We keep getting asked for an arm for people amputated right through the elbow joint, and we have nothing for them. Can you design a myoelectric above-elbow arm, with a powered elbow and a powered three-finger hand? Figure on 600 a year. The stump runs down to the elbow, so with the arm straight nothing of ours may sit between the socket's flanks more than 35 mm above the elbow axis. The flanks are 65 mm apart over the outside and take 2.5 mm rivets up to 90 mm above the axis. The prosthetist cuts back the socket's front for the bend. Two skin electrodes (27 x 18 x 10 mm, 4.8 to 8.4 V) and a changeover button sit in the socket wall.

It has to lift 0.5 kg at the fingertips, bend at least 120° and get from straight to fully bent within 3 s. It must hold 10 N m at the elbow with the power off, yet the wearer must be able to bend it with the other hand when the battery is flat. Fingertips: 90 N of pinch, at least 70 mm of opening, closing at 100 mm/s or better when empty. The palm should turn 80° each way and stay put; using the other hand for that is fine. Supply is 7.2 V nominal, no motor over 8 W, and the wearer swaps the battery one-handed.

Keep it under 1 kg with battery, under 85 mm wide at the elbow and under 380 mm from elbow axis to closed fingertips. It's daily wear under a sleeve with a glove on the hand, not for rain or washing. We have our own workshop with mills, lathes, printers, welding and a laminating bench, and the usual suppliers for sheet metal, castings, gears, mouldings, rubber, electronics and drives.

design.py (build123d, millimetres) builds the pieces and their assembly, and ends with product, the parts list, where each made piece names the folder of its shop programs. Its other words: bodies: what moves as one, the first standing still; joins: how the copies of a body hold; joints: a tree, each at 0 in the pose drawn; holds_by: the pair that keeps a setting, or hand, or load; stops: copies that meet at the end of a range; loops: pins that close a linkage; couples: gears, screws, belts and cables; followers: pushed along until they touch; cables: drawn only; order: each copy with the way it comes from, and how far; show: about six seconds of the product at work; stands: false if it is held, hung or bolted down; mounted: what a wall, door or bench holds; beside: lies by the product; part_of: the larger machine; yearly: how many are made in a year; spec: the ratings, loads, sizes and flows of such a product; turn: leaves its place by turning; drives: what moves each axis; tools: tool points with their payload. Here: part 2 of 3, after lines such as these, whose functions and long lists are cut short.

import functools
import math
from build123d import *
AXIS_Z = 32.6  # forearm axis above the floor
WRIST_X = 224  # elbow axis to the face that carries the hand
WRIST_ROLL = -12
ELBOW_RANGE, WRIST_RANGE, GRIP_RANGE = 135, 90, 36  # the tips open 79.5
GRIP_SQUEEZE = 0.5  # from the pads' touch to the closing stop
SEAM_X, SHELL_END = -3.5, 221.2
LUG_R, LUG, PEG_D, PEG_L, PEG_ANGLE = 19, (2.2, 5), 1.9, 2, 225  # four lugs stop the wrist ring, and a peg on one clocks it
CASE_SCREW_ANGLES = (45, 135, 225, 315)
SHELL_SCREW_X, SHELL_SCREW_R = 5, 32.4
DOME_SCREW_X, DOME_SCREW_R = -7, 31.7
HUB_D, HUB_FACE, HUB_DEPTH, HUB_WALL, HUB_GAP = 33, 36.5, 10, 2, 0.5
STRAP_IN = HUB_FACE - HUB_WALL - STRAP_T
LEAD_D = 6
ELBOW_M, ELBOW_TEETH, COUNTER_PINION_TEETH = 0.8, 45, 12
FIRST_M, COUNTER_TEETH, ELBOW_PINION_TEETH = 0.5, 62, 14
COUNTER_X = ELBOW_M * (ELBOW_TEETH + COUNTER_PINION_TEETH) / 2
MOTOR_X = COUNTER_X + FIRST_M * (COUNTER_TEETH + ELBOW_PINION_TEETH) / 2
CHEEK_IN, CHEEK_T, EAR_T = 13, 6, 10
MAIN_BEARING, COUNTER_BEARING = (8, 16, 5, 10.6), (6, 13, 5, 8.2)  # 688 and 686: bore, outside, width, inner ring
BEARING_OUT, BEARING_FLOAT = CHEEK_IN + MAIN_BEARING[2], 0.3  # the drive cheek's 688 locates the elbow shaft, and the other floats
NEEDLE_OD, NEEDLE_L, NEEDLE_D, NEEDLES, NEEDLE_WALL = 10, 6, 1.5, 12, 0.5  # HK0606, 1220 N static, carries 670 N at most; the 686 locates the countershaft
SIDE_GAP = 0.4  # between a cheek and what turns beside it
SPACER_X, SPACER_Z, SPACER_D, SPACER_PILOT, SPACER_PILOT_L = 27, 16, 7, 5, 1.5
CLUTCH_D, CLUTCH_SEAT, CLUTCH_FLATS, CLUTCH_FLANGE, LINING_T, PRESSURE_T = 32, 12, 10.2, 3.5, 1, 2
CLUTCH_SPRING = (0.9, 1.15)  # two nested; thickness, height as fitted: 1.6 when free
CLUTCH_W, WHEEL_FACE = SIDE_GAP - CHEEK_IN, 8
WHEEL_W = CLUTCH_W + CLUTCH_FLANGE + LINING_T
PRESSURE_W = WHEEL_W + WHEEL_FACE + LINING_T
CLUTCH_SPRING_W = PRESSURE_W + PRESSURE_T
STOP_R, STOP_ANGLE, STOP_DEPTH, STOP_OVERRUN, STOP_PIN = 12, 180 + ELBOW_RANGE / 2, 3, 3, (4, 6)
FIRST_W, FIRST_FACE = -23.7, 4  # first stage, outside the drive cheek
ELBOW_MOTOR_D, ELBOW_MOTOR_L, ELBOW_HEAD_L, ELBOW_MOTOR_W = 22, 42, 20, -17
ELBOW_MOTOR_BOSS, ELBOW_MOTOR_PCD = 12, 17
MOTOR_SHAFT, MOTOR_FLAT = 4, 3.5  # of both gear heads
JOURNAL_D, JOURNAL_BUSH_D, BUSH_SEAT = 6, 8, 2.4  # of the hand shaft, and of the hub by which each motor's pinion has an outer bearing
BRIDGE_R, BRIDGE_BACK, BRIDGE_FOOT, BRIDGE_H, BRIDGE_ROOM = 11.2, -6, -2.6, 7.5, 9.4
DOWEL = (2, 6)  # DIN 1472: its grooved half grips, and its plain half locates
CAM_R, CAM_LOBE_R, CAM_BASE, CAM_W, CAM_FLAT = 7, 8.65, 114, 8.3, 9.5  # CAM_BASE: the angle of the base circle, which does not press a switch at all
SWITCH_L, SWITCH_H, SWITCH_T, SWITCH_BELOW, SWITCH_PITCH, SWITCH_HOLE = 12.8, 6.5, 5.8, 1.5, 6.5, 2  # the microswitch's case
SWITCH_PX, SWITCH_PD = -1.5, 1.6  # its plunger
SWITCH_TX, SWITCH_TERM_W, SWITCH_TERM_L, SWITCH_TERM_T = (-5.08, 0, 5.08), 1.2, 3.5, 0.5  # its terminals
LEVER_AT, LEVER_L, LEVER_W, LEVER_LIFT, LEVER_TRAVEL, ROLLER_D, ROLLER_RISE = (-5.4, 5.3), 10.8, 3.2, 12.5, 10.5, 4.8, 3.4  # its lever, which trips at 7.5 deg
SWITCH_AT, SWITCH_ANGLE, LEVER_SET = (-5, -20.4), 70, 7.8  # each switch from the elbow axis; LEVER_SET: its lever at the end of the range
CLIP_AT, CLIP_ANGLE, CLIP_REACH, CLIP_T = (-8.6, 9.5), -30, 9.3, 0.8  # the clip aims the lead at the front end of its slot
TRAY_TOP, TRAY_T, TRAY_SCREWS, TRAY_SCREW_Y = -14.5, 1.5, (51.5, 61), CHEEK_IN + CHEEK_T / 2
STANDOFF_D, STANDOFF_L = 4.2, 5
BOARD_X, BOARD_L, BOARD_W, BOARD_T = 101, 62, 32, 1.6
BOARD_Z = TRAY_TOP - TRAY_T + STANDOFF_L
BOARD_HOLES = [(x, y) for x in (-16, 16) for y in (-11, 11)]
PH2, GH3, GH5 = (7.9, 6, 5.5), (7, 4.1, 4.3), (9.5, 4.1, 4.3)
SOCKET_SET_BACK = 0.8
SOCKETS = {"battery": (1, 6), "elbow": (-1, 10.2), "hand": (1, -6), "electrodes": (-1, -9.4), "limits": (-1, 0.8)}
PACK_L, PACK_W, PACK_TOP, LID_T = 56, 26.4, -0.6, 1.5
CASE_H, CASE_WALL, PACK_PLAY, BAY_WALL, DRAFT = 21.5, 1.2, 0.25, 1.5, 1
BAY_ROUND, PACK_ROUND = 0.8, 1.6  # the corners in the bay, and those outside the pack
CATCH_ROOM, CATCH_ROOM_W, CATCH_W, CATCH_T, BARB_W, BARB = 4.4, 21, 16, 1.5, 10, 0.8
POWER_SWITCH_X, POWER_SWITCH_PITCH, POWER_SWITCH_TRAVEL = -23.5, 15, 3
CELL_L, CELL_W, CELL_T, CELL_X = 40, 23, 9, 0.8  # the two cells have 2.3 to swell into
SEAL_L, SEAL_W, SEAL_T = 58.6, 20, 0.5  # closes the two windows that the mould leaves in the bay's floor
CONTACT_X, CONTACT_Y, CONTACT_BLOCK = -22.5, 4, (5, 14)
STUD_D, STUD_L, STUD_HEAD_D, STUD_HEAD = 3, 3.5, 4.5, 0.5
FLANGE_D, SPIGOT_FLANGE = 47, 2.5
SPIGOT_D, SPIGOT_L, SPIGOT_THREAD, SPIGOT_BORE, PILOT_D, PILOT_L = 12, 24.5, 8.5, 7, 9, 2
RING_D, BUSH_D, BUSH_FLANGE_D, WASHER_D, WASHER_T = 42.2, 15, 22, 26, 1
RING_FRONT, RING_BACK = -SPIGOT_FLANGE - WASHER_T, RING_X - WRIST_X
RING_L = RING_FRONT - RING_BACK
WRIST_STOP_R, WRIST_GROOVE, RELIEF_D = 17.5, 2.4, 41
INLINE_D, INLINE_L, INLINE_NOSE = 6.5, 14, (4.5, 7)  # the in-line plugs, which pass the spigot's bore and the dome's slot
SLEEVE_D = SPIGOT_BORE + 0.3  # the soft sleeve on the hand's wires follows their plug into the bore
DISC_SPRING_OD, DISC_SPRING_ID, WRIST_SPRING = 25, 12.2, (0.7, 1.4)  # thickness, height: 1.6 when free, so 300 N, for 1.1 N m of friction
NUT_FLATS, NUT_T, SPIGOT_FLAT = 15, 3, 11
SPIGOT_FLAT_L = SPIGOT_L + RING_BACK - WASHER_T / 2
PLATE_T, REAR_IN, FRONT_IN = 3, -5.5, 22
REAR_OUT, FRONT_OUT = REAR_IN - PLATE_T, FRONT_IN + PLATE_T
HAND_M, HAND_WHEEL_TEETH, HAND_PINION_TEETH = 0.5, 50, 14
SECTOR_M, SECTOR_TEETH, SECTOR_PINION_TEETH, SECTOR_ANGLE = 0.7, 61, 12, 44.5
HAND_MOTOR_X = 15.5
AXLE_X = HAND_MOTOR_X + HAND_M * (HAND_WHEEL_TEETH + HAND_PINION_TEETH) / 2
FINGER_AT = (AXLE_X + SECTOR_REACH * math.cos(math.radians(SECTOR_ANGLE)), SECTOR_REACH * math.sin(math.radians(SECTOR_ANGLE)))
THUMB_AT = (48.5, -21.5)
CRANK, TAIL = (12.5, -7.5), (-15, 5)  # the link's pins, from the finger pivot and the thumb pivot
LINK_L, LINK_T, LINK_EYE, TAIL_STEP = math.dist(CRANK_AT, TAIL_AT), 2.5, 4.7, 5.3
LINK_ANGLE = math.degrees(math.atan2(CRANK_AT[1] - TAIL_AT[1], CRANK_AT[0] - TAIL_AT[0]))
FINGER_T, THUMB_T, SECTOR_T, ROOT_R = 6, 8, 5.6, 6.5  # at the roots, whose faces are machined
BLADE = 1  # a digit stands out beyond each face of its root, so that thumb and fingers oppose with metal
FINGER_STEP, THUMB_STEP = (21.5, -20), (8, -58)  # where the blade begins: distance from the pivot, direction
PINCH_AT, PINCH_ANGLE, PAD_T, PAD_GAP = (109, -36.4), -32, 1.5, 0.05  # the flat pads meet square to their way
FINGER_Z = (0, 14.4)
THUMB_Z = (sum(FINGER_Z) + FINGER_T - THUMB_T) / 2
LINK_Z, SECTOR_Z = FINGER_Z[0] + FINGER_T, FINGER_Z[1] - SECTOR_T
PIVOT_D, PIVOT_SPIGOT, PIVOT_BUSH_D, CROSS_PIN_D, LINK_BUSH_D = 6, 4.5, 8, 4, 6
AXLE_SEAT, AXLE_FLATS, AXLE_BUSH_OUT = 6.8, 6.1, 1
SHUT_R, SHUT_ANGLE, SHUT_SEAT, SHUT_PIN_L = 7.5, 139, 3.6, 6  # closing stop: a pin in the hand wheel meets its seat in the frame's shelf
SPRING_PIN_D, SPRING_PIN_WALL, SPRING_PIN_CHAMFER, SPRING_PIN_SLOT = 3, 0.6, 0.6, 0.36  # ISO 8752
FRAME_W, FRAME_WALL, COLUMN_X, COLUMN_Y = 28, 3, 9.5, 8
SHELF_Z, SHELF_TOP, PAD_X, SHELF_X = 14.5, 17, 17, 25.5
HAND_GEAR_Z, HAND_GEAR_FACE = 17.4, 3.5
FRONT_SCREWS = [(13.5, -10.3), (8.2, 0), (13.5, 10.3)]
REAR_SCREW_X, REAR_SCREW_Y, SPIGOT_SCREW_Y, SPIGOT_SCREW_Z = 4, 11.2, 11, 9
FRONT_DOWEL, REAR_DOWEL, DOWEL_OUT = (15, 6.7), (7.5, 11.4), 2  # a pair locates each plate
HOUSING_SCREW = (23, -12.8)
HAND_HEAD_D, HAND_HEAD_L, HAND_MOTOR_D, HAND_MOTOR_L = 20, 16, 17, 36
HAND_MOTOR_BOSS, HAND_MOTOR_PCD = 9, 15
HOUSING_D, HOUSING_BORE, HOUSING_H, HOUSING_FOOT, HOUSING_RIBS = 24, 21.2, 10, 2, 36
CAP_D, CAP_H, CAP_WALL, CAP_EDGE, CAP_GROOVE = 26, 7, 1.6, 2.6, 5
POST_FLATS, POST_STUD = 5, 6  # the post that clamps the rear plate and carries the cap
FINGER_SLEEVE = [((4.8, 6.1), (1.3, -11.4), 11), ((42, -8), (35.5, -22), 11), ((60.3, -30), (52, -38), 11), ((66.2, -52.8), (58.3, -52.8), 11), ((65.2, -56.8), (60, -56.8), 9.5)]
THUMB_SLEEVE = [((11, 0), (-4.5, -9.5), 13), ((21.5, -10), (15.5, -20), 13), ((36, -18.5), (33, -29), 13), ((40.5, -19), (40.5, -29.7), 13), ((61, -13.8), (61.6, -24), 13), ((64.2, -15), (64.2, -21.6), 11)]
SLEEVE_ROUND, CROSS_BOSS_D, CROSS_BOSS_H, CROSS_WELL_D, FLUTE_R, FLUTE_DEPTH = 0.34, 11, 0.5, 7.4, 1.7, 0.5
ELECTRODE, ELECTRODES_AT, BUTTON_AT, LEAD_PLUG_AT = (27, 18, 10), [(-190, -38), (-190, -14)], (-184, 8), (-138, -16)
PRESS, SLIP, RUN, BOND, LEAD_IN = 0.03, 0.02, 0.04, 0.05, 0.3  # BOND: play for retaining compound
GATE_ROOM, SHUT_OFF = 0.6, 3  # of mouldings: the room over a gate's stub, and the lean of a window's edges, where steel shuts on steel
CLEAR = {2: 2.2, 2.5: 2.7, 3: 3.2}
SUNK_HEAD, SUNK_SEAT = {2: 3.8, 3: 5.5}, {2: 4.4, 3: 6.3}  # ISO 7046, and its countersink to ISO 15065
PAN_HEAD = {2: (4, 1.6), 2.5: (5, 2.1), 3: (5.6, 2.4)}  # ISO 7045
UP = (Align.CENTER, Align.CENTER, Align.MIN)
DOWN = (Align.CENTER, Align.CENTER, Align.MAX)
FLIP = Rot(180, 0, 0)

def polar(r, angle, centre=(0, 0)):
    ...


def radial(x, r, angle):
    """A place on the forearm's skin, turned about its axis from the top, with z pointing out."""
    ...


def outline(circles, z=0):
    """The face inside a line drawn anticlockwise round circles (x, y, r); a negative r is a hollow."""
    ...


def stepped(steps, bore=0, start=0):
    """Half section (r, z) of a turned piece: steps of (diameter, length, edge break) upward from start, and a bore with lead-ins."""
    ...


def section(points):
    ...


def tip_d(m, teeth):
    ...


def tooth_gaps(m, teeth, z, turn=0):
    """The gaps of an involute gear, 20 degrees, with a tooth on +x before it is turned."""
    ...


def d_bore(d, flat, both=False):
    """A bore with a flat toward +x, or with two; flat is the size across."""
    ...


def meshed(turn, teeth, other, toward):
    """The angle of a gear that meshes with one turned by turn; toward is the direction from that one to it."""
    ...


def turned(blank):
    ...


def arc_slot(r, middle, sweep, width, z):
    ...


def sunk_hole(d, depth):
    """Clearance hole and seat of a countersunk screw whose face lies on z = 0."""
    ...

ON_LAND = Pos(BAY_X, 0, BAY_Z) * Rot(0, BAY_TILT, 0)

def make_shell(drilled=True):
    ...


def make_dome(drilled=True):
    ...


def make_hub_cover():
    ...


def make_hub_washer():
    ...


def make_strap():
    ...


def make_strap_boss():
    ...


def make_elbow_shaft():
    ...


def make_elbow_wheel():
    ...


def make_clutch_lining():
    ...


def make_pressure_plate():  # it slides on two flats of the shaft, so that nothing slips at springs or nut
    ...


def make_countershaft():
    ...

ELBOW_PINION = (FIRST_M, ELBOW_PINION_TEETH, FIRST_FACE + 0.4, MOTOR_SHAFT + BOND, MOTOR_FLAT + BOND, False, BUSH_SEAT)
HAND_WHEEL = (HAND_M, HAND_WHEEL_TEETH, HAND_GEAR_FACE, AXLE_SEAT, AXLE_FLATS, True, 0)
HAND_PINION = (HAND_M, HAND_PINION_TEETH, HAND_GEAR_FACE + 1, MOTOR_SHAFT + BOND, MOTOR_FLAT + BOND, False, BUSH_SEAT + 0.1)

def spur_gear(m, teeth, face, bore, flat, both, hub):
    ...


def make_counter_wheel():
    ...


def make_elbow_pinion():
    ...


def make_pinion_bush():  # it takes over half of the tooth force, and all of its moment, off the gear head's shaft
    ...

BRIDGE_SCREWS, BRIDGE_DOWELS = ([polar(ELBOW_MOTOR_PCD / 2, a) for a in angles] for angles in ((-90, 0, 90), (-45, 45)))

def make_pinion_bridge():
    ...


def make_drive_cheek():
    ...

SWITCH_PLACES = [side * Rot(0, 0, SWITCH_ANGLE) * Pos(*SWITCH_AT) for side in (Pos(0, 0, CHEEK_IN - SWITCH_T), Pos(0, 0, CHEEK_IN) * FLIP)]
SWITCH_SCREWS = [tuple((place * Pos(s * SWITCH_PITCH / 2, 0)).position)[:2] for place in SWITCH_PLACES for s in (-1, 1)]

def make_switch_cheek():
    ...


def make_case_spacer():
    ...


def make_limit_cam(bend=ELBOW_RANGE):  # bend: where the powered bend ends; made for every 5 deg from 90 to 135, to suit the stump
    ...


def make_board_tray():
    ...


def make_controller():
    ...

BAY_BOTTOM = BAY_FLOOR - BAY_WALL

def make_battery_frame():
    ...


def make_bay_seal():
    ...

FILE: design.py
def make_pack_lid():
    with BuildPart() as lid:
        with BuildSketch():
            RectangleRounded(PACK_L, PACK_W, PACK_ROUND)
        extrude(amount=LID_T)
        chamfer(lid.edges().group_by(Axis.Z)[-1], 0.4)
        with Locations((-PACK_L / 2, 0, 0), (PACK_L / 2, 0, 0)):
            Box(2 * BARB + 0.5, BARB_W + 1, LID_T, align=UP, mode=Mode.SUBTRACT)  # notches for lip and barb
        with BuildSketch():  # ribs that locate it in the case
            with Locations((0, PACK_W / 2 - CASE_WALL - 0.55), (0, CASE_WALL + 0.55 - PACK_W / 2)):
                Rectangle(PACK_L - 2 * CASE_WALL - 0.8, 0.9)
        extrude(amount=-0.7)
        with Locations((POWER_SWITCH_X, 0, 0)):
            Box(3.4, 3.4 + POWER_SWITCH_TRAVEL, LID_T, align=UP, mode=Mode.SUBTRACT)
        with Locations(*[(POWER_SWITCH_X, s * POWER_SWITCH_PITCH / 2, LID_T) for s in (-1, 1)]):
            add(sunk_hole(2, LID_T), mode=Mode.SUBTRACT)
    return lid.part


STUD_BLANK = stepped([(STUD_HEAD_D, STUD_HEAD, 0.1), (STUD_D - 2 * BOND, STUD_L - STUD_HEAD, 0.2)])  # the sprung pins press its head onto the case


def make_contact_stud():
    return turned(STUD_BLANK)


# ================================================================ wrist
RING_BLANK = stepped([(RING_D, RING_L, 0.6)], BUSH_D)
RING_TAP = 7


def wrist_groove():
    return arc_slot(WRIST_STOP_R, 90, 2 * WRIST_RANGE - 1, 3.4, RING_L)


def make_wrist_ring():
    with BuildPart() as ring:
        revolve(section(RING_BLANK), Axis.Z)
        extrude(wrist_groove(), -WRIST_GROOVE, mode=Mode.SUBTRACT)
        with Locations(polar(LUG_R, PEG_ANGLE)):
            Hole(PEG_D / 2 + 0.1)
        with Locations(*[Rot(0, 0, 90 * k) * Pos(RING_D / 2, 0, RING_L / 2) * Rot(0, 90, 0) for k in range(4)]):
            Hole(1.5, RING_TAP)
    return ring.part


WRIST_BUSH_BLANK = stepped([(BUSH_D + 2 * PRESS, RING_L - 0.3), (BUSH_FLANGE_D, WASHER_T, 0)], SPIGOT_D + 2 * (RUN + PRESS))  # the press closes its bore


def make_wrist_bush():
    return turned(WRIST_BUSH_BLANK)


def make_friction_washer():
    with BuildPart() as washer:
        Cylinder(WASHER_D / 2, WASHER_T, align=UP)
        Hole(SPIGOT_D / 2 + 0.15)
    return washer.part


def make_thrust_washer():  # keyed to the spigot, so that nothing slips at spring or nuts
    with BuildPart() as washer:
        Cylinder(WASHER_D / 2, WASHER_T, align=UP)
        extrude(d_bore(SPIGOT_D + 0.3, SPIGOT_FLAT + 0.3), WASHER_T, mode=Mode.SUBTRACT)
    return washer.part


FLANGE_RELIEF = GATE_ROOM - (WRIST_X - SPIGOT_FLANGE - SHELL_END)  # the flange's back stands off the shell's rim, which carries the gate
SPIGOT_BLANK = stepped([(SPIGOT_D, SPIGOT_L - SPIGOT_FLANGE, 0.6), (RELIEF_D, FLANGE_RELIEF, 0), (FLANGE_D, SPIGOT_FLANGE - FLANGE_RELIEF, 0.2), (PILOT_D - RUN, PILOT_L)], SPIGOT_BORE, -SPIGOT_L)


def make_wrist_spigot():
    with BuildPart() as spigot:
        revolve(section(SPIGOT_BLANK), Axis.Z)
        with Locations((SPIGOT_FLAT, 0, -SPIGOT_L)):
            Box(SPIGOT_D, SPIGOT_D, SPIGOT_FLAT_L, align=UP, mode=Mode.SUBTRACT)
        with Locations((0, WRIST_STOP_R)):
            Hole((3 - SLIP) / 2)
        with Locations(*[Pos(s * SPIGOT_SCREW_Y, SPIGOT_SCREW_Z, -SPIGOT_FLANGE) * FLIP for s in (-1, 1)]):
            add(sunk_hole(3, SPIGOT_FLANGE), mode=Mode.SUBTRACT)
    return spigot.part


# ================================================================ hand
HAND_MOTOR_SCREWS = [polar(HAND_MOTOR_PCD / 2, 45 + 90 * k, (HAND_MOTOR_X, 0)) for k in range(4)]
REAR_SCREWS = [(REAR_SCREW_X, s * REAR_SCREW_Y) for s in (-1, 1)]
FRONT_DOWELS, REAR_DOWELS = ([(x, -y), (x, y)] for x, y in (FRONT_DOWEL, REAR_DOWEL))
REAR_TAP, DOWEL_DEPTH = 7.3, 4.5
SECTOR_MESH = 180 + SECTOR_ANGLE
AXLE_TURN = meshed(SECTOR_MESH, SECTOR_TEETH, SECTOR_PINION_TEETH, SECTOR_MESH)
SHUT_PIN = polar(SHUT_R, SHUT_ANGLE - GRIP_SQUEEZE * SECTOR_TEETH / SECTOR_PINION_TEETH - AXLE_TURN)  # in the wheel
SHUT_SEAT_AT = polar((SHUT_SEAT - SPRING_PIN_D) / 2, SHUT_ANGLE - 90, polar(SHUT_R, SHUT_ANGLE, (AXLE_X, 0)))


def frame_plan():
    half = FRAME_W / 2
    return outline([(0.5, half - 0.5, 0.5), (0.5, 0.5 - half, 0.5), (PAD_X, 4 - half, 4), (SHELF_X - 4, -5, 4), (SHELF_X - 4, 5, 4), (PAD_X, half - 4, 4)], REAR_IN)


def motor_room():
    """Room for the motor, between two columns."""
    with BuildSketch(Plane.XY.offset(REAR_IN)) as room:
        with Locations((FRAME_WALL + 10, 0)):
            RectangleRounded(20, 2 * COLUMN_Y, 4.2)
        with Locations((COLUMN_X + 11, 0)):
            Rectangle(22, FRAME_W + 10)
        with Locations((HAND_MOTOR_X, 0)):
            Circle(HAND_HEAD_D / 2 + 0.5)
    return room.sketch


def make_hand_frame():
    with BuildPart() as frame:
        extrude(frame_plan(), FRONT_IN - REAR_IN)
        extrude(motor_room(), SHELF_Z - REAR_IN, mode=Mode.SUBTRACT)
        with Locations((PAD_X + 10, 0, SHELF_TOP)):
            Box(20, 2 * FRAME_W, 10, align=UP, mode=Mode.SUBTRACT)  # room for the wheel
        with Locations((HAND_MOTOR_X, 0)):
            Hole(HAND_MOTOR_BOSS / 2)
        with Locations(*[(x, y, SHELF_TOP) for x, y in HAND_MOTOR_SCREWS]):
            CounterSinkHole(CLEAR[2] / 2, SUNK_SEAT[2] / 2, SHELF_TOP - SHELF_Z, 90)
            Cylinder(SUNK_SEAT[2] / 2 + 0.1, FRONT_IN - SHELF_TOP, align=UP, mode=Mode.SUBTRACT)
        with Locations(SHUT_SEAT_AT):
            Hole(SHUT_SEAT / 2)
        with Locations(*FRONT_DOWELS):
            Hole(DOWEL[0] / 2)
        with Locations(*[Pos(x, y, REAR_IN) * FLIP for x, y in REAR_DOWELS]):
            Hole(DOWEL[0] / 2, DOWEL[1])
        with Locations(*FRONT_SCREWS):
            Hole(1.5)
        with Locations(*[Pos(x, y, REAR_IN) * FLIP for x, y in REAR_SCREWS]):
            Hole(1.25, REAR_TAP)
        with Locations(Plane.YZ):
            Cylinder(PILOT_D / 2, COLUMN_X, align=UP, mode=Mode.SUBTRACT)
            with Locations((-SPIGOT_SCREW_Y, SPIGOT_SCREW_Z), (SPIGOT_SCREW_Y, SPIGOT_SCREW_Z)):
                Cylinder(1.5, COLUMN_X, align=UP, mode=Mode.SUBTRACT)
            with Locations((0, WRIST_STOP_R)):
                Cylinder((3 + SLIP) / 2, DOWEL_DEPTH, align=UP, mode=Mode.SUBTRACT)
    return frame.part


PLATE_FORK, OIL_HOLE, DOWEL_SEAT = [(*THUMB_AT, 4.5), (68, -3.3, -22), (*FINGER_AT, 5.5)], 2.5, DOWEL_OUT + 0.3
FRONT_BUSHES, REAR_BUSHES = [(HAND_MOTOR_X, 0), (AXLE_X, 0)], [(AXLE_X, 0)]


def make_front_plate():
    with BuildPart() as plate:
        extrude(outline([(8.5, -12.8, 1), (29.5, -17.8, -4), *PLATE_FORK, (35.5, 18.3, -3.8), (AXLE_X, 0, 14.8), (23.5, 17.6, -3.8), (8.5, 12.8, 1), (34.7, 0, 30)]), PLATE_T)
        with Locations(FINGER_AT, THUMB_AT):
            Hole(PIVOT_SPIGOT / 2)
        with Locations(*[Pos(*at) * FLIP for at in FRONT_BUSHES]):
            CounterBoreHole(OIL_HOLE / 2, JOURNAL_BUSH_D / 2, BUSH_SEAT)
        with Locations(*[Pos(*at) * FLIP for at in FRONT_DOWELS]):
            Hole((DOWEL[0] + SLIP) / 2, DOWEL_SEAT)
        with Locations(*[(x, y, PLATE_T) for x, y in FRONT_SCREWS]):
            add(sunk_hole(3, PLATE_T), mode=Mode.SUBTRACT)
    return plate.part


REAR_PLATE_HOLES, REAR_PLATE_HOLE_D = [HOUSING_SCREW, (38.5, 7), (36, 11)], 2.4


def make_rear_plate():
    with BuildPart() as plate:
        extrude(outline([(2.3, -16, 2), (35, -23, -5), *PLATE_FORK, (39, 22.5, -5), (2.3, 14.5, 2)]), PLATE_T)
        with Locations(FINGER_AT, THUMB_AT):
            Hole(PIVOT_SPIGOT / 2)
        with Locations(*[(*at, PLATE_T) for at in REAR_BUSHES]):
            CounterBoreHole(OIL_HOLE / 2, JOURNAL_BUSH_D / 2, BUSH_SEAT)
        with Locations(*[(*at, PLATE_T) for at in REAR_DOWELS]):
            Hole((DOWEL[0] + SLIP) / 2, DOWEL_SEAT)
        with Locations((HAND_MOTOR_X, 0)):
            Hole(HOUSING_BORE / 2)
        with Locations(*REAR_SCREWS):
            Hole(CLEAR[2.5] / 2)
        with Locations(*REAR_PLATE_HOLES):
            Hole(REAR_PLATE_HOLE_D / 2)
    return plate.part


# the cap's post and the housing's screw, from the motor's axis; their z points away from the rear plate
POST_AT, HOUSING_BOSS = [(x - HAND_MOTOR_X, -y) for x, y in (REAR_SCREWS[0], HOUSING_SCREW)]


def ear_plan(at, r, z=0):
    return outline([(*at, r), (at[0] * 0.6, at[1] * 0.6, r + 1)], z)


def make_motor_housing():
    with BuildPart() as housing:
        with BuildSketch():
            Circle(HOUSING_D / 2)
        extrude(amount=HOUSING_H, taper=DRAFT * 0.6)
        with BuildSketch():
            with PolarLocations(HOUSING_D / 2 - 0.2, HOUSING_RIBS):
                Circle(0.75)
        extrude(amount=HOUSING_H, taper=DRAFT * 0.6)
        with BuildSketch():
            Circle(CAP_D / 2)
        extrude(amount=HOUSING_FOOT, taper=DRAFT)
        extrude(ear_plan(HOUSING_BOSS, 2.3), 7.4, taper=DRAFT * 0.6)
        with BuildSketch():
            Circle(HOUSING_BORE / 2 + 0.12)
        extrude(amount=HOUSING_H, taper=DRAFT * 0.6, mode=Mode.SUBTRACT)
        with Locations(HOUSING_BOSS):
            Cone(0.88, 0.82, 6.2, align=UP, mode=Mode.SUBTRACT)
    return housing.part


def make_motor_cap():
    with BuildPart() as cap:
        with BuildSketch():
            Circle(CAP_D / 2)
        extrude(amount=CAP_H, taper=DRAFT)
        fillet(cap.edges().group_by(Axis.Z)[-1], CAP_EDGE)
        extrude(ear_plan(POST_AT, 2.9), HOUSING_FOOT)
        Cylinder(HOUSING_BORE / 2 - 0.1, 1, align=DOWN)  # lip
        with BuildSketch(Plane.XY.offset(-1)):
            Circle(HOUSING_BORE / 2 - 1.1)
        extrude(amount=CAP_H + 1 - CAP_WALL, taper=DRAFT, mode=Mode.SUBTRACT)
        with BuildSketch(Plane.XY.offset(-1)):  # the wires' way round the motor's edge
            with Locations((3 - HOUSING_BORE / 2, 0)):
                RectangleRounded(6.4, CAP_GROOVE, 0.8)
        extrude(amount=CAP_H + 1 - CAP_WALL, taper=DRAFT, mode=Mode.SUBTRACT)
        with Locations(POST_AT):
            Hole(CLEAR[2.5] / 2)
    return cap.part


def on_pad(pivot, along, off):
    """A place on the line in which the pads meet, or off it toward the fingers, from a digit's pivot."""
    return polar(off, PINCH_ANGLE + 90, polar(along, PINCH_ANGLE, (PINCH_AT[0] - pivot[0], PINCH_AT[1] - pivot[1])))


def core_tip(pivot, side):
    """The two corners of the flat that backs a digit's pad; side is +1 for a finger and -1 for the thumb."""
    return [(*on_pad(pivot, along, side * (PAD_T + 0.8)), 0.8) for along in (0.6, 3)[::side]]


def digit_blank(plan, thickness, step):
    """A digit cut from plate, with both faces of its root milled down."""
    with BuildPart() as blank:
        extrude(Pos(0, 0, -BLADE) * plan, thickness + 2 * BLADE)
        with Locations(*[Rot(0, 0, step[1]) * Pos(step[0] - 30, 0, z) for z in (-BLADE, thickness + BLADE)]):
            Box(60, 60, 2 * BLADE, mode=Mode.SUBTRACT)
    return blank.part


def finger_plan():
    return outline([(0, 0, ROOT_R), (3, -6.4, 3), (34.6, -23.5, -4), (50.5, -39.3, -4), *core_tip(FINGER_AT, 1), (54.1, -32.5, 4), (37.5, -14.3, 4.5), (10, 7, -5)])


def make_finger():
    with BuildPart() as finger:
        add(digit_blank(finger_plan(), FINGER_T, FINGER_STEP))
        Hole(PIVOT_BUSH_D / 2)
        with Locations(CRANK):
            Hole(CROSS_PIN_D / 2)
    return finger.part


def thumb_plan():
    return outline([(0, 0, ROOT_R), (*TAIL, 4.5), (-0.5, -4, 4.5), (37.5, -24.2, 3), (60.5, -20.4, 1.6), *core_tip(THUMB_AT, -1), (39, -16.5, -5), (23, -8.8, -5)])


def make_thumb():
    with BuildPart() as thumb:
        add(digit_blank(thumb_plan(), THUMB_T, THUMB_STEP))
        with Locations(Pos(*TAIL) * Rot(0, 0, LINK_ANGLE) * Pos(0, 10 - TAIL_STEP)):
            Box(40, 20, SECTOR_Z - THUMB_Z, align=UP, mode=Mode.SUBTRACT)  # step for the link
        Hole(PIVOT_BUSH_D / 2)
        with Locations(TAIL):
            Hole(CROSS_PIN_D / 2)
    return thumb.part


def sleeve_body(stations, pivot, side):
    """A digit's outside: rounded sections at its root, knuckles and tip, joined by straight lines, and its flat pad."""
    with BuildPart() as body:
        for outer, inner, thick in stations:
            across, middle = Vector(*outer) - Vector(*inner), (Vector(*outer) + Vector(*inner)) / 2
            with BuildSketch(Plane(middle, across, across.cross(Vector(0, 0, 1)))):
                RectangleRounded(across.length, thick, SLEEVE_ROUND * min(across.length, thick))
        loft(ruled=True)
        with Locations(Pos(*on_pad(pivot, 2, side * (PAD_GAP - 4))) * Rot(0, 0, PINCH_ANGLE)):
            Box(14, 8, 20, mode=Mode.SUBTRACT)
    return body.part


def finger_sleeve(side):
    """Moulded on the finger, about its middle plane; side is the way of z that faces out of the hand."""
    outward = Pos(*CRANK, side * FINGER_T / 2) * Rot(90 - side * 90, 0, 0)
    with BuildPart() as sleeve:
        add(sleeve_body(FINGER_SLEEVE, FINGER_AT, 1))
        with Locations(outward):  # boss round the cross screw
            Cone(CROSS_BOSS_D / 2 + 0.6, CROSS_BOSS_D / 2 - 0.6, (FINGER_SLEEVE[0][2] - FINGER_T) / 2 + CROSS_BOSS_H, align=UP)
            Cylinder(CROSS_WELL_D / 2, 5, align=UP, mode=Mode.SUBTRACT)
        Cylinder(ROOT_R + 0.5, 20, mode=Mode.SUBTRACT)
        with Locations(Rot(0, 0, FINGER_STEP[1]) * Pos(FINGER_STEP[0] - 16, 0, -side * (FINGER_T / 2 + 2.5))):
            Box(30, 40, 5, mode=Mode.SUBTRACT)  # room for link and sector
        add(Pos(0, 0, -FINGER_T / 2) * digit_blank(finger_plan(), FINGER_T, FINGER_STEP), mode=Mode.SUBTRACT)
    return sleeve.part


def make_front_finger_sleeve():
    return finger_sleeve(1)


def make_rear_finger_sleeve():
    return finger_sleeve(-1)


def make_thumb_sleeve():
    face = THUMB_SLEEVE[0][2] / 2
    with BuildPart() as sleeve:
        add(sleeve_body(THUMB_SLEEVE, THUMB_AT, -1))
        with BuildSketch(Plane.XY.offset(face - FLUTE_DEPTH)) as flute:  # along the middle of each face
            add(outline([(9, -8.6, FLUTE_R), (37.4, -24.2, FLUTE_R), (57, -19.9, FLUTE_R), (37.9, -19.4, -3)]))
        extrude(amount=FLUTE_DEPTH + 0.2, taper=-30, mode=Mode.SUBTRACT)
        extrude(Pos(0, 0, 2 * (FLUTE_DEPTH - face)) * flute.sketch, -FLUTE_DEPTH - 0.2, taper=-30, mode=Mode.SUBTRACT)
        add(Pos(0, 0, -THUMB_T / 2) * digit_blank(thumb_plan(), THUMB_T, THUMB_STEP), mode=Mode.SUBTRACT)
    return sleeve.part


SECTOR_TURN = SECTOR_MESH % (360 / SECTOR_TEETH)  # a tooth points at the pinion


def sector_plan():
    r, pitch = tip_d(SECTOR_M, SECTOR_TEETH) / 2, 360 / SECTOR_TEETH
    first, last = SECTOR_MESH - 7.5 * pitch, SECTOR_MESH + 2.5 * pitch
    with BuildSketch() as plan:
        add(outline([(0, 0, ROOT_R), (*polar(r, first + 3.6), 1), (*polar(1.3 * r, (first + last) / 2), 1), (*polar(r, last - 4.6), 1), (*CRANK, 4.5)]))
        Circle(r, mode=Mode.INTERSECT)
    return plan.sketch


def make_sector():
    with BuildPart() as sector:
        extrude(sector_plan(), SECTOR_T)
        extrude(tooth_gaps(SECTOR_M, SECTOR_TEETH, 0, SECTOR_TURN), SECTOR_T, mode=Mode.SUBTRACT)
        Hole(PIVOT_BUSH_D / 2)
        with Locations(CRANK):
            Hole(CROSS_PIN_D / 2)
    return sector.part


def make_link():
    with BuildPart() as link:
        with BuildSketch():
            SlotCenterPoint((LINK_L / 2, 0), (0, 0), 2 * LINK_EYE)
        extrude(amount=LINK_T)
        with Locations((0, 0), (LINK_L, 0)):
            Hole(LINK_BUSH_D / 2)
    return link.part


AXLE_PINION_Z = (SECTOR_Z - 0.5, SECTOR_Z + SECTOR_T + 0.5)
AXLE_END_PLAY, AXLE_JOURNAL = 0.1, AXLE_BUSH_OUT + BUSH_SEAT - 0.2
AXLE_LOW, AXLE_HIGH = REAR_IN + AXLE_BUSH_OUT + AXLE_END_PLAY, HAND_GEAR_Z + HAND_GEAR_FACE
AXLE_ENDS = (AXLE_LOW - AXLE_JOURNAL, AXLE_HIGH + AXLE_JOURNAL)
HAND_SHAFT_BLANK = stepped([(JOURNAL_D - RUN, AXLE_JOURNAL, 0.2), (AXLE_SEAT + 0.2, AXLE_PINION_Z[0] - AXLE_LOW, 0), (tip_d(SECTOR_M, SECTOR_PINION_TEETH), AXLE_PINION_Z[1] - AXLE_PINION_Z[0], 0),
                            (AXLE_SEAT - BOND, AXLE_HIGH - AXLE_PINION_Z[1], 0.2), (JOURNAL_D - RUN, AXLE_JOURNAL, 0.2)], start=AXLE_ENDS[0])


def make_hand_shaft():
    with BuildPart() as shaft:
        revolve(section(HAND_SHAFT_BLANK), Axis.Z)
        extrude(tooth_gaps(SECTOR_M, SECTOR_PINION_TEETH, AXLE_PINION_Z[0]), AXLE_PINION_Z[1] - AXLE_PINION_Z[0], mode=Mode.SUBTRACT)
        with Locations(*[(s * (AXLE_FLATS - BOND + AXLE_SEAT) / 2, 0, HAND_GEAR_Z) for s in (-1, 1)]):
            Box(AXLE_SEAT, 2 * AXLE_SEAT, HAND_GEAR_FACE, align=UP, mode=Mode.SUBTRACT)
    return shaft.part


def make_hand_wheel():
    with BuildPart() as wheel:
        add(spur_gear(*HAND_WHEEL))
        with Locations(SHUT_PIN):
            Hole(SPRING_PIN_D / 2)
    return wheel.part


def make_hand_pinion():
    return spur_gear(*HAND_PINION)


END_PLAY, LINK_PLAY = 0.15, 0.15  # on each side
PIVOT_END, CROSS_PIN_L = PLATE_T - 0.05, FINGER_Z[1] + FINGER_T - FINGER_Z[0]  # a pivot's spigots bear in the plates' whole thickness
PIVOT_L = FRONT_IN - REAR_IN + 2 * PIVOT_END
TAIL_PIN_L = THUMB_Z + THUMB_T - LINK_Z - 0.2
THUMB_BUSH_D, THUMB_BUSH_IN = 10, THUMB_T / 2 - 0.2
AXLE_BUSH_BLANK = stepped([(JOURNAL_BUSH_D + PRESS, BUSH_SEAT + AXLE_BUSH_OUT, 0.2)], JOURNAL_D)
PIVOT_PIN_BLANK = stepped([(PIVOT_SPIGOT - SLIP, PIVOT_END, 0.15), (PIVOT_D - RUN, FRONT_IN - REAR_IN, 0.15), (PIVOT_SPIGOT - SLIP, PIVOT_END, 0.15)])
CROSS_PIN_BLANK = stepped([(CROSS_PIN_D - SLIP, CROSS_PIN_L - 0.2, 0.2)])
TAIL_PIN_BLANK = stepped([(8, 1.2), (CROSS_PIN_D - SLIP, TAIL_PIN_L, 0.2)], start=-1.2)
LINK_BUSH_BLANK = stepped([(LINK_BUSH_D - RUN, SECTOR_Z - LINK_Z, 0.15)], CROSS_PIN_D)
KNUCKLE_BUSH_BLANK = stepped([(PIVOT_BUSH_D + PRESS, CROSS_PIN_L)], PIVOT_D)
KNUCKLE_RING_BLANK = stepped([(10.2, SECTOR_Z - LINK_Z, 0.2)], PIVOT_BUSH_D + 0.1)  # the link comes to rest on it just past the full opening
FINGER_SPACER_BLANK = stepped([(2 * ROOT_R, FINGER_Z[0] - REAR_IN - END_PLAY)], PIVOT_D + 0.1)
FINGER_WASHER_T = FRONT_IN - FINGER_Z[1] - FINGER_T - END_PLAY
FINGER_WASHER_BLANK = stepped([(THUMB_BUSH_D, FINGER_WASHER_T, 0)], PIVOT_D + 0.1)
REAR_THUMB_BUSH_BLANK = stepped([(PIVOT_BUSH_D + PRESS, THUMB_BUSH_IN), (THUMB_BUSH_D, THUMB_Z - REAR_IN - END_PLAY)], PIVOT_D, -THUMB_BUSH_IN)
FRONT_THUMB_BUSH_BLANK = stepped([(PIVOT_BUSH_D + PRESS, THUMB_BUSH_IN), (THUMB_BUSH_D, FRONT_IN - THUMB_Z - THUMB_T - END_PLAY)], PIVOT_D, -THUMB_BUSH_IN)
PIN_TAP, PIVOT_TAP = 6.7, 8.5


def tapped_pin(blank, ends, d=2.5, depth=PIN_TAP):
    with BuildPart() as pin:
        revolve(section(blank), Axis.Z)
        with Locations(*ends):
            Hole(d / 2, depth)
    return pin.part


def make_pivot_pin():
    return tapped_pin(PIVOT_PIN_BLANK, [FLIP, Pos(0, 0, PIVOT_L)], 3, PIVOT_TAP)


def make_cross_pin():
    return tapped_pin(CROSS_PIN_BLANK, [FLIP, Pos(0, 0, CROSS_PIN_L - 0.2)])


def make_tail_pin():
    return tapped_pin(TAIL_PIN_BLANK, [Pos(0, 0, TAIL_PIN_L)])


def make_axle_bush():
    return turned(AXLE_BUSH_BLANK)


def make_link_bush():
    return turned(LINK_BUSH_BLANK)


def make_knuckle_bush():
    return turned(KNUCKLE_BUSH_BLANK)


def make_knuckle_ring():
    return turned(KNUCKLE_RING_BLANK)


def make_finger_spacer():
    return turned(FINGER_SPACER_BLANK)


def make_finger_washer():
    return turned(FINGER_WASHER_BLANK)


def make_rear_thumb_bush():
    return turned(REAR_THUMB_BUSH_BLANK)


def make_front_thumb_bush():
    return turned(FRONT_THUMB_BUSH_BLANK)


# ================================================================ bought parts
@functools.cache
def make_sunk_screw(d, length):
    head, seat = SUNK_HEAD[d] / 2, SUNK_SEAT[d] / 2
    with BuildPart() as screw:
        revolve(section([(0, 0), (head, 0), (head, head - seat), (d / 2, d / 2 - seat), (d / 2, 0.3 - length), (d / 2 - 0.3, -length), (0, -length)]), Axis.Z)
        for size in ((d, 0.24 * d), (0.24 * d, d)):
            Box(*size, 0.3 * d, align=DOWN, mode=Mode.SUBTRACT)
    return screw.part


@functools.cache
def make_pan_screw(d, length, head=None):
    across, high = head or PAN_HEAD[d]
    with BuildPart() as screw:
        Cylinder(across / 2, high, align=UP)
        fillet(screw.edges().group_by(Axis.Z)[-1], 0.55 * high)
        Cylinder(d / 2, length, align=DOWN)
        chamfer(screw.edges().group_by(Axis.Z)[0], 0.12 * d)
        with Locations((0, 0, high)):
            for size in ((d, 0.24 * d), (0.24 * d, d)):
                Box(*size, 0.6 * high, align=DOWN, mode=Mode.SUBTRACT)
    return screw.part


def make_dowel(d, length):
    return turned(stepped([(d, length, 0.1 * d)]))


def make_grooved_pin(d, length):  # the grooves' ridges are drawn as a step
    return turned(stepped([(d, length / 2, 0.1 * d), (d + PRESS, length / 2, 0.1 * d)]))


def make_spring_pin(length):
    with BuildPart() as pin:
        with Locations((0, 0, -length / 2)):
            Cylinder(SPRING_PIN_D / 2, length)
            chamfer(pin.edges().filter_by(GeomType.CIRCLE), SPRING_PIN_CHAMFER, 0.5 * SPRING_PIN_WALL)
            Cylinder(SPRING_PIN_D / 2 - SPRING_PIN_WALL, length, mode=Mode.SUBTRACT)
        with Locations((0, -SPRING_PIN_D / 2, -length / 2)):
            Box(SPRING_PIN_SLOT, SPRING_PIN_D, length, mode=Mode.SUBTRACT)
    return pin.part


def make_cap_post():
    with BuildPart() as post:
        with BuildSketch():
            RegularPolygon(POST_FLATS / 2, 6, major_radius=False)
        extrude(amount=HOUSING_H)
        Cylinder(1.25, POST_STUD, align=DOWN)
        with Locations((0, 0, HOUSING_H)):
            Hole(1.25, POST_STUD)
    return post.part


def make_standoff():
    with BuildPart() as standoff:
        Cylinder(STANDOFF_D / 2, STANDOFF_L, align=UP)
        Hole(1.25)
    return standoff.part


def make_inner_ring(bore, outside, width, ring):
    return turned(stepped([(ring, width, 0)], bore))


def make_outer_ring(bore, outside, width, ring):
    r, shield, lip = outside / 2, ring / 2 + 0.2, outside / 2 - 1
    return turned([(lip, 0), (r - 0.2, 0), (r, 0.2), (r, width - 0.2), (r - 0.2, width), (lip, width), (lip, width - 0.3), (shield, width - 0.3), (shield, 0.3), (lip, 0.3)])


def make_needle_cup():
    with BuildPart() as cup:
        Cylinder(NEEDLE_OD / 2, NEEDLE_L, align=UP)
        fillet(cup.edges().filter_by(GeomType.CIRCLE), 0.8 * NEEDLE_WALL)
        with Locations((0, 0, NEEDLE_L / 2)):
            Cylinder(NEEDLE_OD / 2 - NEEDLE_WALL, NEEDLE_L - 2 * NEEDLE_WALL, mode=Mode.SUBTRACT)
        Hole(COUNTER_BEARING[0] / 2 + 0.2 * NEEDLE_D)
    return cup.part


def make_needles():
    middle, room = (COUNTER_BEARING[0] + NEEDLE_D) / 2, NEEDLE_L - 2 * NEEDLE_WALL
    with BuildPart() as needles:
        with Locations((0, 0, NEEDLE_L / 2)):
            Cylinder(middle + 0.25 * NEEDLE_D, room - 0.2)  # the cage
            Cylinder(middle - 0.2 * NEEDLE_D, room, mode=Mode.SUBTRACT)
            with PolarLocations(middle, NEEDLES):
                Cylinder(NEEDLE_D / 2 - 0.01, room - 1.2)
    return needles.part


def gear_motor(head_d, head_l, motor_d, length, boss, pcd, first_hole):
    """Its mounting face lies on z = 0 and its shaft points to +z."""
    with BuildPart() as motor:
        revolve(section(stepped([(5, 1), (motor_d, length - head_l - 0.4), (motor_d - 1, 0.4, 0), (head_d, head_l), (boss - SLIP, 1.5)], start=-length - 1)), Axis.Z)
        with Locations((0, 0, 1.5)):
            Hole(MOTOR_SHAFT / 2 + 0.05, 5.6)
        with PolarLocations(pcd / 2, 4, first_hole):
            Hole(1, 4)
        with Locations(*[(s * 0.3 * motor_d, 0, -length) for s in (-1, 1)]):
            Box(0.4, 1.6, 2, align=DOWN)  # terminals
    return motor.part


def motor_shaft(start, pinion):
    """The output shaft, with a flat for a pinion that stands at start."""
    cut = pinion[2] + pinion[-1]
    with BuildPart() as shaft:
        revolve(section(stepped([(MOTOR_SHAFT, start + cut + 4, 0.2)], start=-4)), Axis.Z)
        with Locations((MOTOR_FLAT, 0, start)):
            Box(MOTOR_SHAFT, MOTOR_SHAFT, cut, align=UP, mode=Mode.SUBTRACT)
    return shaft.part


ELBOW_PINION_W, HAND_PINION_Z = FIRST_W + FIRST_FACE + 0.2, HAND_GEAR_Z - 0.2


def make_elbow_motor():
    return gear_motor(ELBOW_MOTOR_D, ELBOW_HEAD_L, ELBOW_MOTOR_D - 0.1, ELBOW_MOTOR_L, ELBOW_MOTOR_BOSS, ELBOW_MOTOR_PCD, 0)


def make_elbow_motor_shaft():
    return motor_shaft(ELBOW_MOTOR_W - ELBOW_PINION_W, ELBOW_PINION)


def make_hand_motor():
    return gear_motor(HAND_HEAD_D, HAND_HEAD_L, HAND_MOTOR_D, HAND_MOTOR_L, HAND_MOTOR_BOSS, HAND_MOTOR_PCD, 45)


def make_hand_motor_shaft():
    return motor_shaft(HAND_PINION_Z - SHELF_Z, HAND_PINION)

def make_switch_case():
    top = SWITCH_H - SWITCH_BELOW
    with BuildPart() as case:
        with Locations((0, top - SWITCH_H / 2, SWITCH_T / 2)):
            Box(SWITCH_L, SWITCH_H, SWITCH_T)
        chamfer(case.edges().filter_by(Axis.Z), 0.4)
        with Locations((-SWITCH_PITCH / 2, 0, SWITCH_T / 2), (SWITCH_PITCH / 2, 0, SWITCH_T / 2)):
            Cylinder(SWITCH_HOLE / 2, SWITCH_T, mode=Mode.SUBTRACT)
        with Locations((SWITCH_PX, top - 1.4, SWITCH_T / 2)):
            Box(SWITCH_PD + 0.9, 2.8, SWITCH_PD + 0.1, mode=Mode.SUBTRACT)  # the plunger's guide
        with Locations((*LEVER_AT, SWITCH_T / 2)):
            Cylinder(0.65, LEVER_W + 0.2, mode=Mode.SUBTRACT)  # groove for the lever's hinge
        with BuildSketch(Plane.XY.offset(SWITCH_T - 1.2)):
            with Locations((0, top - SWITCH_H / 2)):
                Rectangle(SWITCH_L, SWITCH_H)
                Rectangle(SWITCH_L - 0.4, SWITCH_H - 0.4, mode=Mode.SUBTRACT)
        extrude(amount=0.15, mode=Mode.SUBTRACT)  # joint of case and cover
    return case.part


def make_switch_lever():
    top, foot = (SWITCH_PX - LEVER_AT[0]) * math.tan(math.radians(LEVER_LIFT)) + LEVER_AT[1] - 0.1, SWITCH_H - SWITCH_BELOW - 1
    with BuildPart() as lever:
        with Locations(Location((*LEVER_AT, SWITCH_T / 2), (0, 0, LEVER_LIFT))):
            Cylinder(0.6, LEVER_W)  # the hinge
            with Locations((LEVER_L / 2, 0, 0)):
                Box(LEVER_L, 0.3, LEVER_W)
            with Locations(*[(LEVER_L, ROLLER_RISE / 2 + 0.3, s * (LEVER_W / 2 - 0.15)) for s in (1, -1)]):
                Box(2, ROLLER_RISE + 0.9, 0.3)  # ears
            with Locations((LEVER_L, ROLLER_RISE, 0)):
                Cylinder(ROLLER_D / 2, LEVER_W - 0.6)
                Cylinder(0.6, LEVER_W + 0.4)
        with Locations(Location((SWITCH_PX, (top + foot) / 2, SWITCH_T / 2), (90, 0, 0))):
            Cylinder(SWITCH_PD / 2, top - foot)  # the plunger, which follows the lever
    return lever.part


def make_switch_terminals():
    with BuildPart() as tabs:
        with Locations(*[(x, -SWITCH_BELOW - SWITCH_TERM_L / 2, SWITCH_T / 2) for x in SWITCH_TX]):
            Box(SWITCH_TERM_T, SWITCH_TERM_L, SWITCH_TERM_W)
    return tabs.part


def make_lead_clip():
    """Its foot lies on z = 0, with the screw at the origin and the lead along x."""
    r = LEAD_D / 2 + CLIP_T
    with BuildPart() as clip:
        with BuildSketch(Plane.YZ):
            with Locations((CLIP_REACH, r)):
                Circle(r)
            Polygon((-3, 0), (CLIP_REACH, 0), (CLIP_REACH, 2 * CLIP_T), (-3, 2 * CLIP_T), align=None)
            with Locations((CLIP_REACH, r)):
                Circle(LEAD_D / 2, mode=Mode.SUBTRACT)
        extrude(amount=2.7, both=True)
        Hole(CLEAR[2.5] / 2)
    return clip.part


def make_socket(width, depth, height):
    """Its mouth lies on x = 0 and faces +x."""
    with BuildPart() as socket:
        with Locations((-depth / 2, 0, 0)):
            Box(depth, width, height, align=UP)
        with Locations((0, 0, height / 2)):
            Box(2 * depth - 2, width - 2, height - 1.4, mode=Mode.SUBTRACT)
        with Locations((0, 0, height)):
            Box(depth, 2, 2, mode=Mode.SUBTRACT)  # keyway
    return socket.part


PLUG_OUT = 2.2


def make_plug(width, depth, height):
    with BuildPart() as plug:
        with Locations(((PLUG_OUT + 1 - depth) / 2, 0, height / 2)):
            Box(PLUG_OUT + depth - 1, width - 2 + PRESS, height - 1.4)
        with Locations((0, 0, height - 0.5)):
            Box(depth - 0.4, 1.8, 1)  # key
    return plug.part


def make_cell():
    with BuildPart() as cell:
        Box(CELL_L, CELL_W, CELL_T, align=UP)
        fillet(cell.edges().filter_by(Axis.X), 2)
    return cell.part


def make_protection():
    with BuildPart() as module:
        Box(0.8, 20, 8, align=(Align.MAX, Align.CENTER, Align.CENTER))
        with Locations((-0.8, -3, 0), (-0.8, 3, 0)):
            Box(1, 4, 3, align=(Align.MAX, Align.CENTER, Align.CENTER))
    return module.part


def make_power_switch():
    """Its face lies on z = 0; it slides along y."""
    with BuildPart() as switch:
        Box(5.6, POWER_SWITCH_PITCH + 4.5, 0.5, align=DOWN)
        Box(5.6, 10.6, 5, align=DOWN)
        with Locations((0, -POWER_SWITCH_PITCH / 2), (0, POWER_SWITCH_PITCH / 2)):
            Cylinder(1.7, 2, align=DOWN)
            Hole(1)
        Box(3.1, 3 + POWER_SWITCH_TRAVEL, 2, align=DOWN, mode=Mode.SUBTRACT)
        with Locations(*[(0, y, -5) for y in (-3, 0, 3)]):
            Box(0.5, 1, 2.5, align=DOWN)
    return switch.part


def make_power_knob():
    with BuildPart() as knob:
        with Locations((0, 0, -1.95)):
            Box(3, 3, 4.2, align=UP)
        chamfer(knob.edges().group_by(Axis.Z)[-1], 0.3)
    return knob.part


def make_contact_block():
    """Two sprung pins, drawn pressed in by 0.8; their tips lie on z = 0."""
    with BuildPart() as block:
        with Locations((0, 0, -0.4)):
            Box(*CONTACT_BLOCK, 3.6, align=DOWN)
        with Locations((0, 0, -BAY_WALL - SEAL_T)):
            Box(CONTACT_BLOCK[0] + 3, CONTACT_BLOCK[1] + 3, 1, align=DOWN)
        with Locations((0, -CONTACT_Y), (0, CONTACT_Y)):
            Cylinder(0.75, 6, align=DOWN)
    return block.part


def make_disc_spring(thick, high):
    with BuildPart() as disc:
        out, inner = DISC_SPRING_OD / 2, DISC_SPRING_ID / 2
        revolve(section([(out, 0), (out, thick), (inner, high), (inner, high - thick)]), Axis.Z)
    return disc.part


def make_nut(d, flats, thick):
    with BuildPart() as nut:
        with BuildSketch():
            RegularPolygon(flats / 2, 6, major_radius=False)
            Circle(d / 2, mode=Mode.SUBTRACT)
        extrude(amount=thick)
    return nut.part


def make_wire_sleeve():
    return turned(stepped([(SLEEVE_D, SPIGOT_L + PILOT_L + 1, 0)], SLEEVE_D - 1.6, -SPIGOT_L - 0.5))


def make_inline_socket():
    """Its mouth lies on x = 0 and faces -x."""
    with BuildPart() as socket:
        with Locations(Plane.YZ):
            add(turned(stepped([(INLINE_D, INLINE_L)])))
            Cylinder(INLINE_NOSE[0] / 2, INLINE_NOSE[1] + 0.3, align=UP, mode=Mode.SUBTRACT)
        with Locations((0, 0, INLINE_NOSE[0] / 2)):
            Box(2 * INLINE_NOSE[1], 1.2, 1, mode=Mode.SUBTRACT)  # keyway
    return socket.part


def make_inline_plug():
    with BuildPart() as plug:
        with Locations(Plane.YZ):
            add(turned(stepped([(INLINE_D, INLINE_L - INLINE_NOSE[1]), (INLINE_NOSE[0] + PRESS, INLINE_NOSE[1])], start=INLINE_NOSE[1] - INLINE_L)))
        with Locations((INLINE_NOSE[1] / 2 - 0.5, 0, INLINE_NOSE[0] / 2)):
            Box(INLINE_NOSE[1] - 1, 1, 0.8)  # key
    return plug.part


def make_electrode():
    with BuildPart() as electrode:
        Box(*ELECTRODE[:2], ELECTRODE[2] - 0.6, align=UP)
        fillet(electrode.edges().filter_by(Axis.Z), 3)
        with Locations(*[(x, 0, ELECTRODE[2]) for x in (-8.5, 0, 8.5)]):
            Box(5, 12, 0.6, align=DOWN)  # skin contacts
    return electrode.part


def make_changeover_button():
    return turned(stepped([(14, 6, 0.8), (8, 2, 0.6)]))


# ================================================================ places
ARM = Pos(0, 0, AXIS_Z)
NEAR, FAR = ARM * Rot(90, 0, 0), ARM * Rot(-90, 0, 0)  # z along the elbow axis, toward and away from the viewer
BAY = ARM * ON_LAND
BOARD = ARM * Pos(BOARD_X, 0, BOARD_Z)
HAND = ARM * Pos(WRIST_X, 0, 0) * Rot(WRIST_ROLL, 0, 0)
WRIST = HAND * Location(Plane.YZ)
FINGERS, THUMB = HAND * Pos(*FINGER_AT), HAND * Pos(*THUMB_AT)
HOUSING = HAND * Pos(HAND_MOTOR_X, 0, REAR_OUT) * FLIP
BRIDGE = FAR * Pos(MOTOR_X, 0, CHEEK_IN + CHEEK_T)
LIMITS = [NEAR * place for place in SWITCH_PLACES]
HINGE = Pos(*LEVER_AT, SWITCH_T / 2)
LEVERS = [(place * HINGE, pressed) for place, pressed in zip(LIMITS, (LEVER_SET, 0))]
CLIP = NEAR * Pos(*CLIP_AT, CHEEK_IN) * Rot(0, 0, CLIP_ANGLE) * Rot(0, 180, 0)
INLINE = {"Wrist": ARM * Pos(166, 0, -13), "Battery": ARM * Pos(164, 0, 13), "Lead": Pos(*LEAD_PLUG_AT, INLINE_D / 2)}
SOCKET_AT = {name: BOARD * Pos(end * (BOARD_L / 2 - SOCKET_SET_BACK), y, BOARD_T) * Rot(0, 0, 90 - 90 * end) for name, (end, y) in SOCKETS.items()}
SPRING_Z = RING_BACK - 2 * WASHER_T
COUNTER_TURN = meshed(0, ELBOW_TEETH, COUNTER_PINION_TEETH, 0)
ELBOW_PINION_TURN = meshed(COUNTER_TURN, COUNTER_TEETH, ELBOW_PINION_TEETH, 0)
HAND_PINION_TURN = meshed(AXLE_TURN, HAND_WHEEL_TEETH, HAND_PINION_TEETH, 180)

if __name__ == "__main__":
    sides = (NEAR, FAR)
    hub_cover, hub_washer, strap, strap_boss, case_spacer = make_hub_cover(), make_hub_washer(), make_strap(), make_strap_boss(), make_case_spacer()
    lining, pinion_bush, lever, dowel = make_clutch_lining(), make_pinion_bush(), make_switch_lever(), make_grooved_pin(*DOWEL)
    finger, pivot_pin, axle_bush, link_bush = make_finger(), make_pivot_pin(), make_axle_bush(), make_link_bush()
    assembly = Compound(children=[
        *[side * Pos(0, 0, STRAP_IN) * strap for side in sides],  # Socket strap
        *[side * Pos(0, 0, BEARING_OUT) * strap_boss for side in sides],  # Strap boss
        *[side * Pos(0, 0, HUB_FACE) * hub_cover for side in sides],  # Hub cover
        *[side * Pos(0, 0, HUB_FACE) * hub_washer for side in sides],  # Hub washer
        *[side * Pos(0, 0, HUB_FACE) * make_sunk_screw(3, 8) for side in sides],  # Hub screw
        NEAR * make_elbow_shaft(),  # Elbow shaft-1
        NEAR * Pos(0, 0, WHEEL_W) * make_elbow_wheel(),  # Elbow wheel-1
        *[NEAR * Pos(0, 0, w) * lining for w in (WHEEL_W - LINING_T, WHEEL_W + WHEEL_FACE)],  # Clutch lining
        NEAR * Pos(0, 0, PRESSURE_W) * make_pressure_plate(),  # Pressure plate-1
        *[NEAR * Pos(0, 0, CLUTCH_SPRING_W + k * CLUTCH_SPRING[0]) * make_disc_spring(*CLUTCH_SPRING) for k in range(2)],  # Clutch spring
        NEAR * Pos(0, 0, CLUTCH_SPRING_W + sum(CLUTCH_SPRING)) * make_nut(CLUTCH_SEAT, NUT_FLATS, NUT_T),  # Clutch nut-1
        NEAR * Pos(*polar(STOP_R, STOP_ANGLE), SIDE_GAP - CHEEK_IN - STOP_DEPTH) * make_dowel(*STOP_PIN),  # Elbow stop pin-1
        NEAR * Pos(0, 0, CAM_W) * make_limit_cam(),  # Limit cam-1
        *[side * Pos(0, 0, CHEEK_IN) * make_inner_ring(*MAIN_BEARING) for side in sides],  # Elbow bearing inner
        *[side * Pos(0, 0, CHEEK_IN) * make_outer_ring(*MAIN_BEARING) for side in sides],  # Elbow bearing outer
        NEAR * Pos(COUNTER_X, 0, CHEEK_IN) * make_inner_ring(*COUNTER_BEARING),  # Counter bearing inner-1
        NEAR * Pos(COUNTER_X, 0, CHEEK_IN) * make_outer_ring(*COUNTER_BEARING),  # Counter bearing outer-1
        FAR * Pos(COUNTER_X, 0, CHEEK_IN) * make_needle_cup(),  # Needle bearing cup-1
        FAR * Pos(COUNTER_X, 0, CHEEK_IN) * make_needles(),  # Needle bearing cage-1
        FAR * Pos(0, 0, CHEEK_IN) * make_drive_cheek(),  # Drive cheek-1
        NEAR * Pos(0, 0, CHEEK_IN) * make_switch_cheek(),  # Switch cheek-1
        *[NEAR * Pos(SPACER_X, z) * case_spacer for z in (-SPACER_Z, SPACER_Z)],  # Case spacer
        *[side * Pos(SPACER_X, z, CHEEK_IN + CHEEK_T) * make_sunk_screw(3, 10) for side in sides for z in (-SPACER_Z, SPACER_Z)],  # Spacer screw
        NEAR * Pos(COUNTER_X, 0) * Rot(0, 0, COUNTER_TURN) * make_countershaft(),  # Countershaft-1
        NEAR * Pos(COUNTER_X, 0, FIRST_W) * Rot(0, 0, COUNTER_TURN) * make_counter_wheel(),  # Counter wheel-1
        FAR * Pos(MOTOR_X, 0, -ELBOW_MOTOR_W) * make_elbow_motor(),  # Elbow motor-1
        FAR * Pos(MOTOR_X, 0, -ELBOW_MOTOR_W) * Rot(0, 0, -ELBOW_PINION_TURN) * make_elbow_motor_shaft(),  # Elbow motor shaft-1
        FAR * Pos(MOTOR_X, 0, -ELBOW_PINION_W) * Rot(0, 0, -ELBOW_PINION_TURN) * make_elbow_pinion(),  # Elbow pinion-1
        BRIDGE * make_pinion_bridge(),  # Pinion bridge-1
        *[place * pinion_bush for place in (BRIDGE * Pos(0, 0, BRIDGE_H - BUSH_SEAT), HAND * Pos(HAND_MOTOR_X, 0, FRONT_IN))],  # Pinion bush
        *[BRIDGE * Pos(x, y, 0.2 - DOWEL_OUT) * dowel for x, y in BRIDGE_DOWELS],  # Bridge dowel
        *[BRIDGE * Pos(x, y, BRIDGE_H) * make_sunk_screw(2, 12) for x, y in BRIDGE_SCREWS],  # Elbow motor screw
        *[place * make_switch_case() for place in LIMITS],  # Limit switch
        *[place * make_switch_terminals() for place in LIMITS],  # Switch terminals
        *[place * Rot(0, 0, -pressed) * HINGE.inverse() * lever for place, pressed in LEVERS],  # Switch lever
        *[NEAR * Pos(x, z, CHEEK_IN + CHEEK_T) * make_pan_screw(2, 14) for x, z in SWITCH_SCREWS],  # Limit switch screw
        *[NEAR * Pos(x, z, CHEEK_IN - SWITCH_T) * FLIP * make_nut(2, 4, 1.6) for x, z in SWITCH_SCREWS],  # Limit nut
        CLIP * make_lead_clip(),  # Lead clip-1
        NEAR * Pos(*CLIP_AT, CHEEK_IN + CHEEK_T) * make_pan_screw(2.5, 12),  # Clip screw-1
        CLIP * Pos(0, 0, 2 * CLIP_T) * make_nut(2.5, 5, 2),  # Clip nut-1
        ARM * Pos(0, 0, TRAY_TOP - TRAY_T) * make_board_tray(),  # Board tray-1
        *[ARM * Pos(x, s * TRAY_SCREW_Y, TRAY_TOP - TRAY_T) * FLIP * make_pan_screw(2.5, 6) for x in TRAY_SCREWS for s in (-1, 1)],  # Tray screw
        *[BOARD * Pos(x, y, -STANDOFF_L) * make_standoff() for x, y in BOARD_HOLES],  # Standoff
        BOARD * make_controller(),  # Controller-1
        *[BOARD * Pos(x, y, BOARD_T) * make_pan_screw(2.5, 6) for x, y in BOARD_HOLES],  # Board screw
        *[SOCKET_AT[name] * make_socket(*PH2) for name in ("battery", "elbow", "hand")],  # Power socket
        *[SOCKET_AT[name] * make_plug(*PH2) for name in ("battery", "elbow", "hand")],  # Power plug
        SOCKET_AT["electrodes"] * make_socket(*GH5),  # Electrode socket-1
        SOCKET_AT["electrodes"] * make_plug(*GH5),  # Electrode plug-1
        SOCKET_AT["limits"] * make_socket(*GH3),  # Limit socket-1
        SOCKET_AT["limits"] * make_plug(*GH3),  # Limit plug-1
        ARM * make_shell(),  # Forearm shell-1
        ARM * make_dome(),  # Elbow dome-1
        *[ARM * radial(SHELL_SCREW_X, SHELL_SCREW_R, a) * make_sunk_screw(3, 8) for a in CASE_SCREW_ANGLES],  # Shell screw
        *[ARM * radial(DOME_SCREW_X, DOME_SCREW_R, a) * make_sunk_screw(3, 8) for a in CASE_SCREW_ANGLES],  # Dome screw
        BAY * make_battery_frame(),  # Battery frame-1
        BAY * Pos(0, 0, BAY_BOTTOM - SEAL_T) * make_bay_seal(),  # Bay seal-1
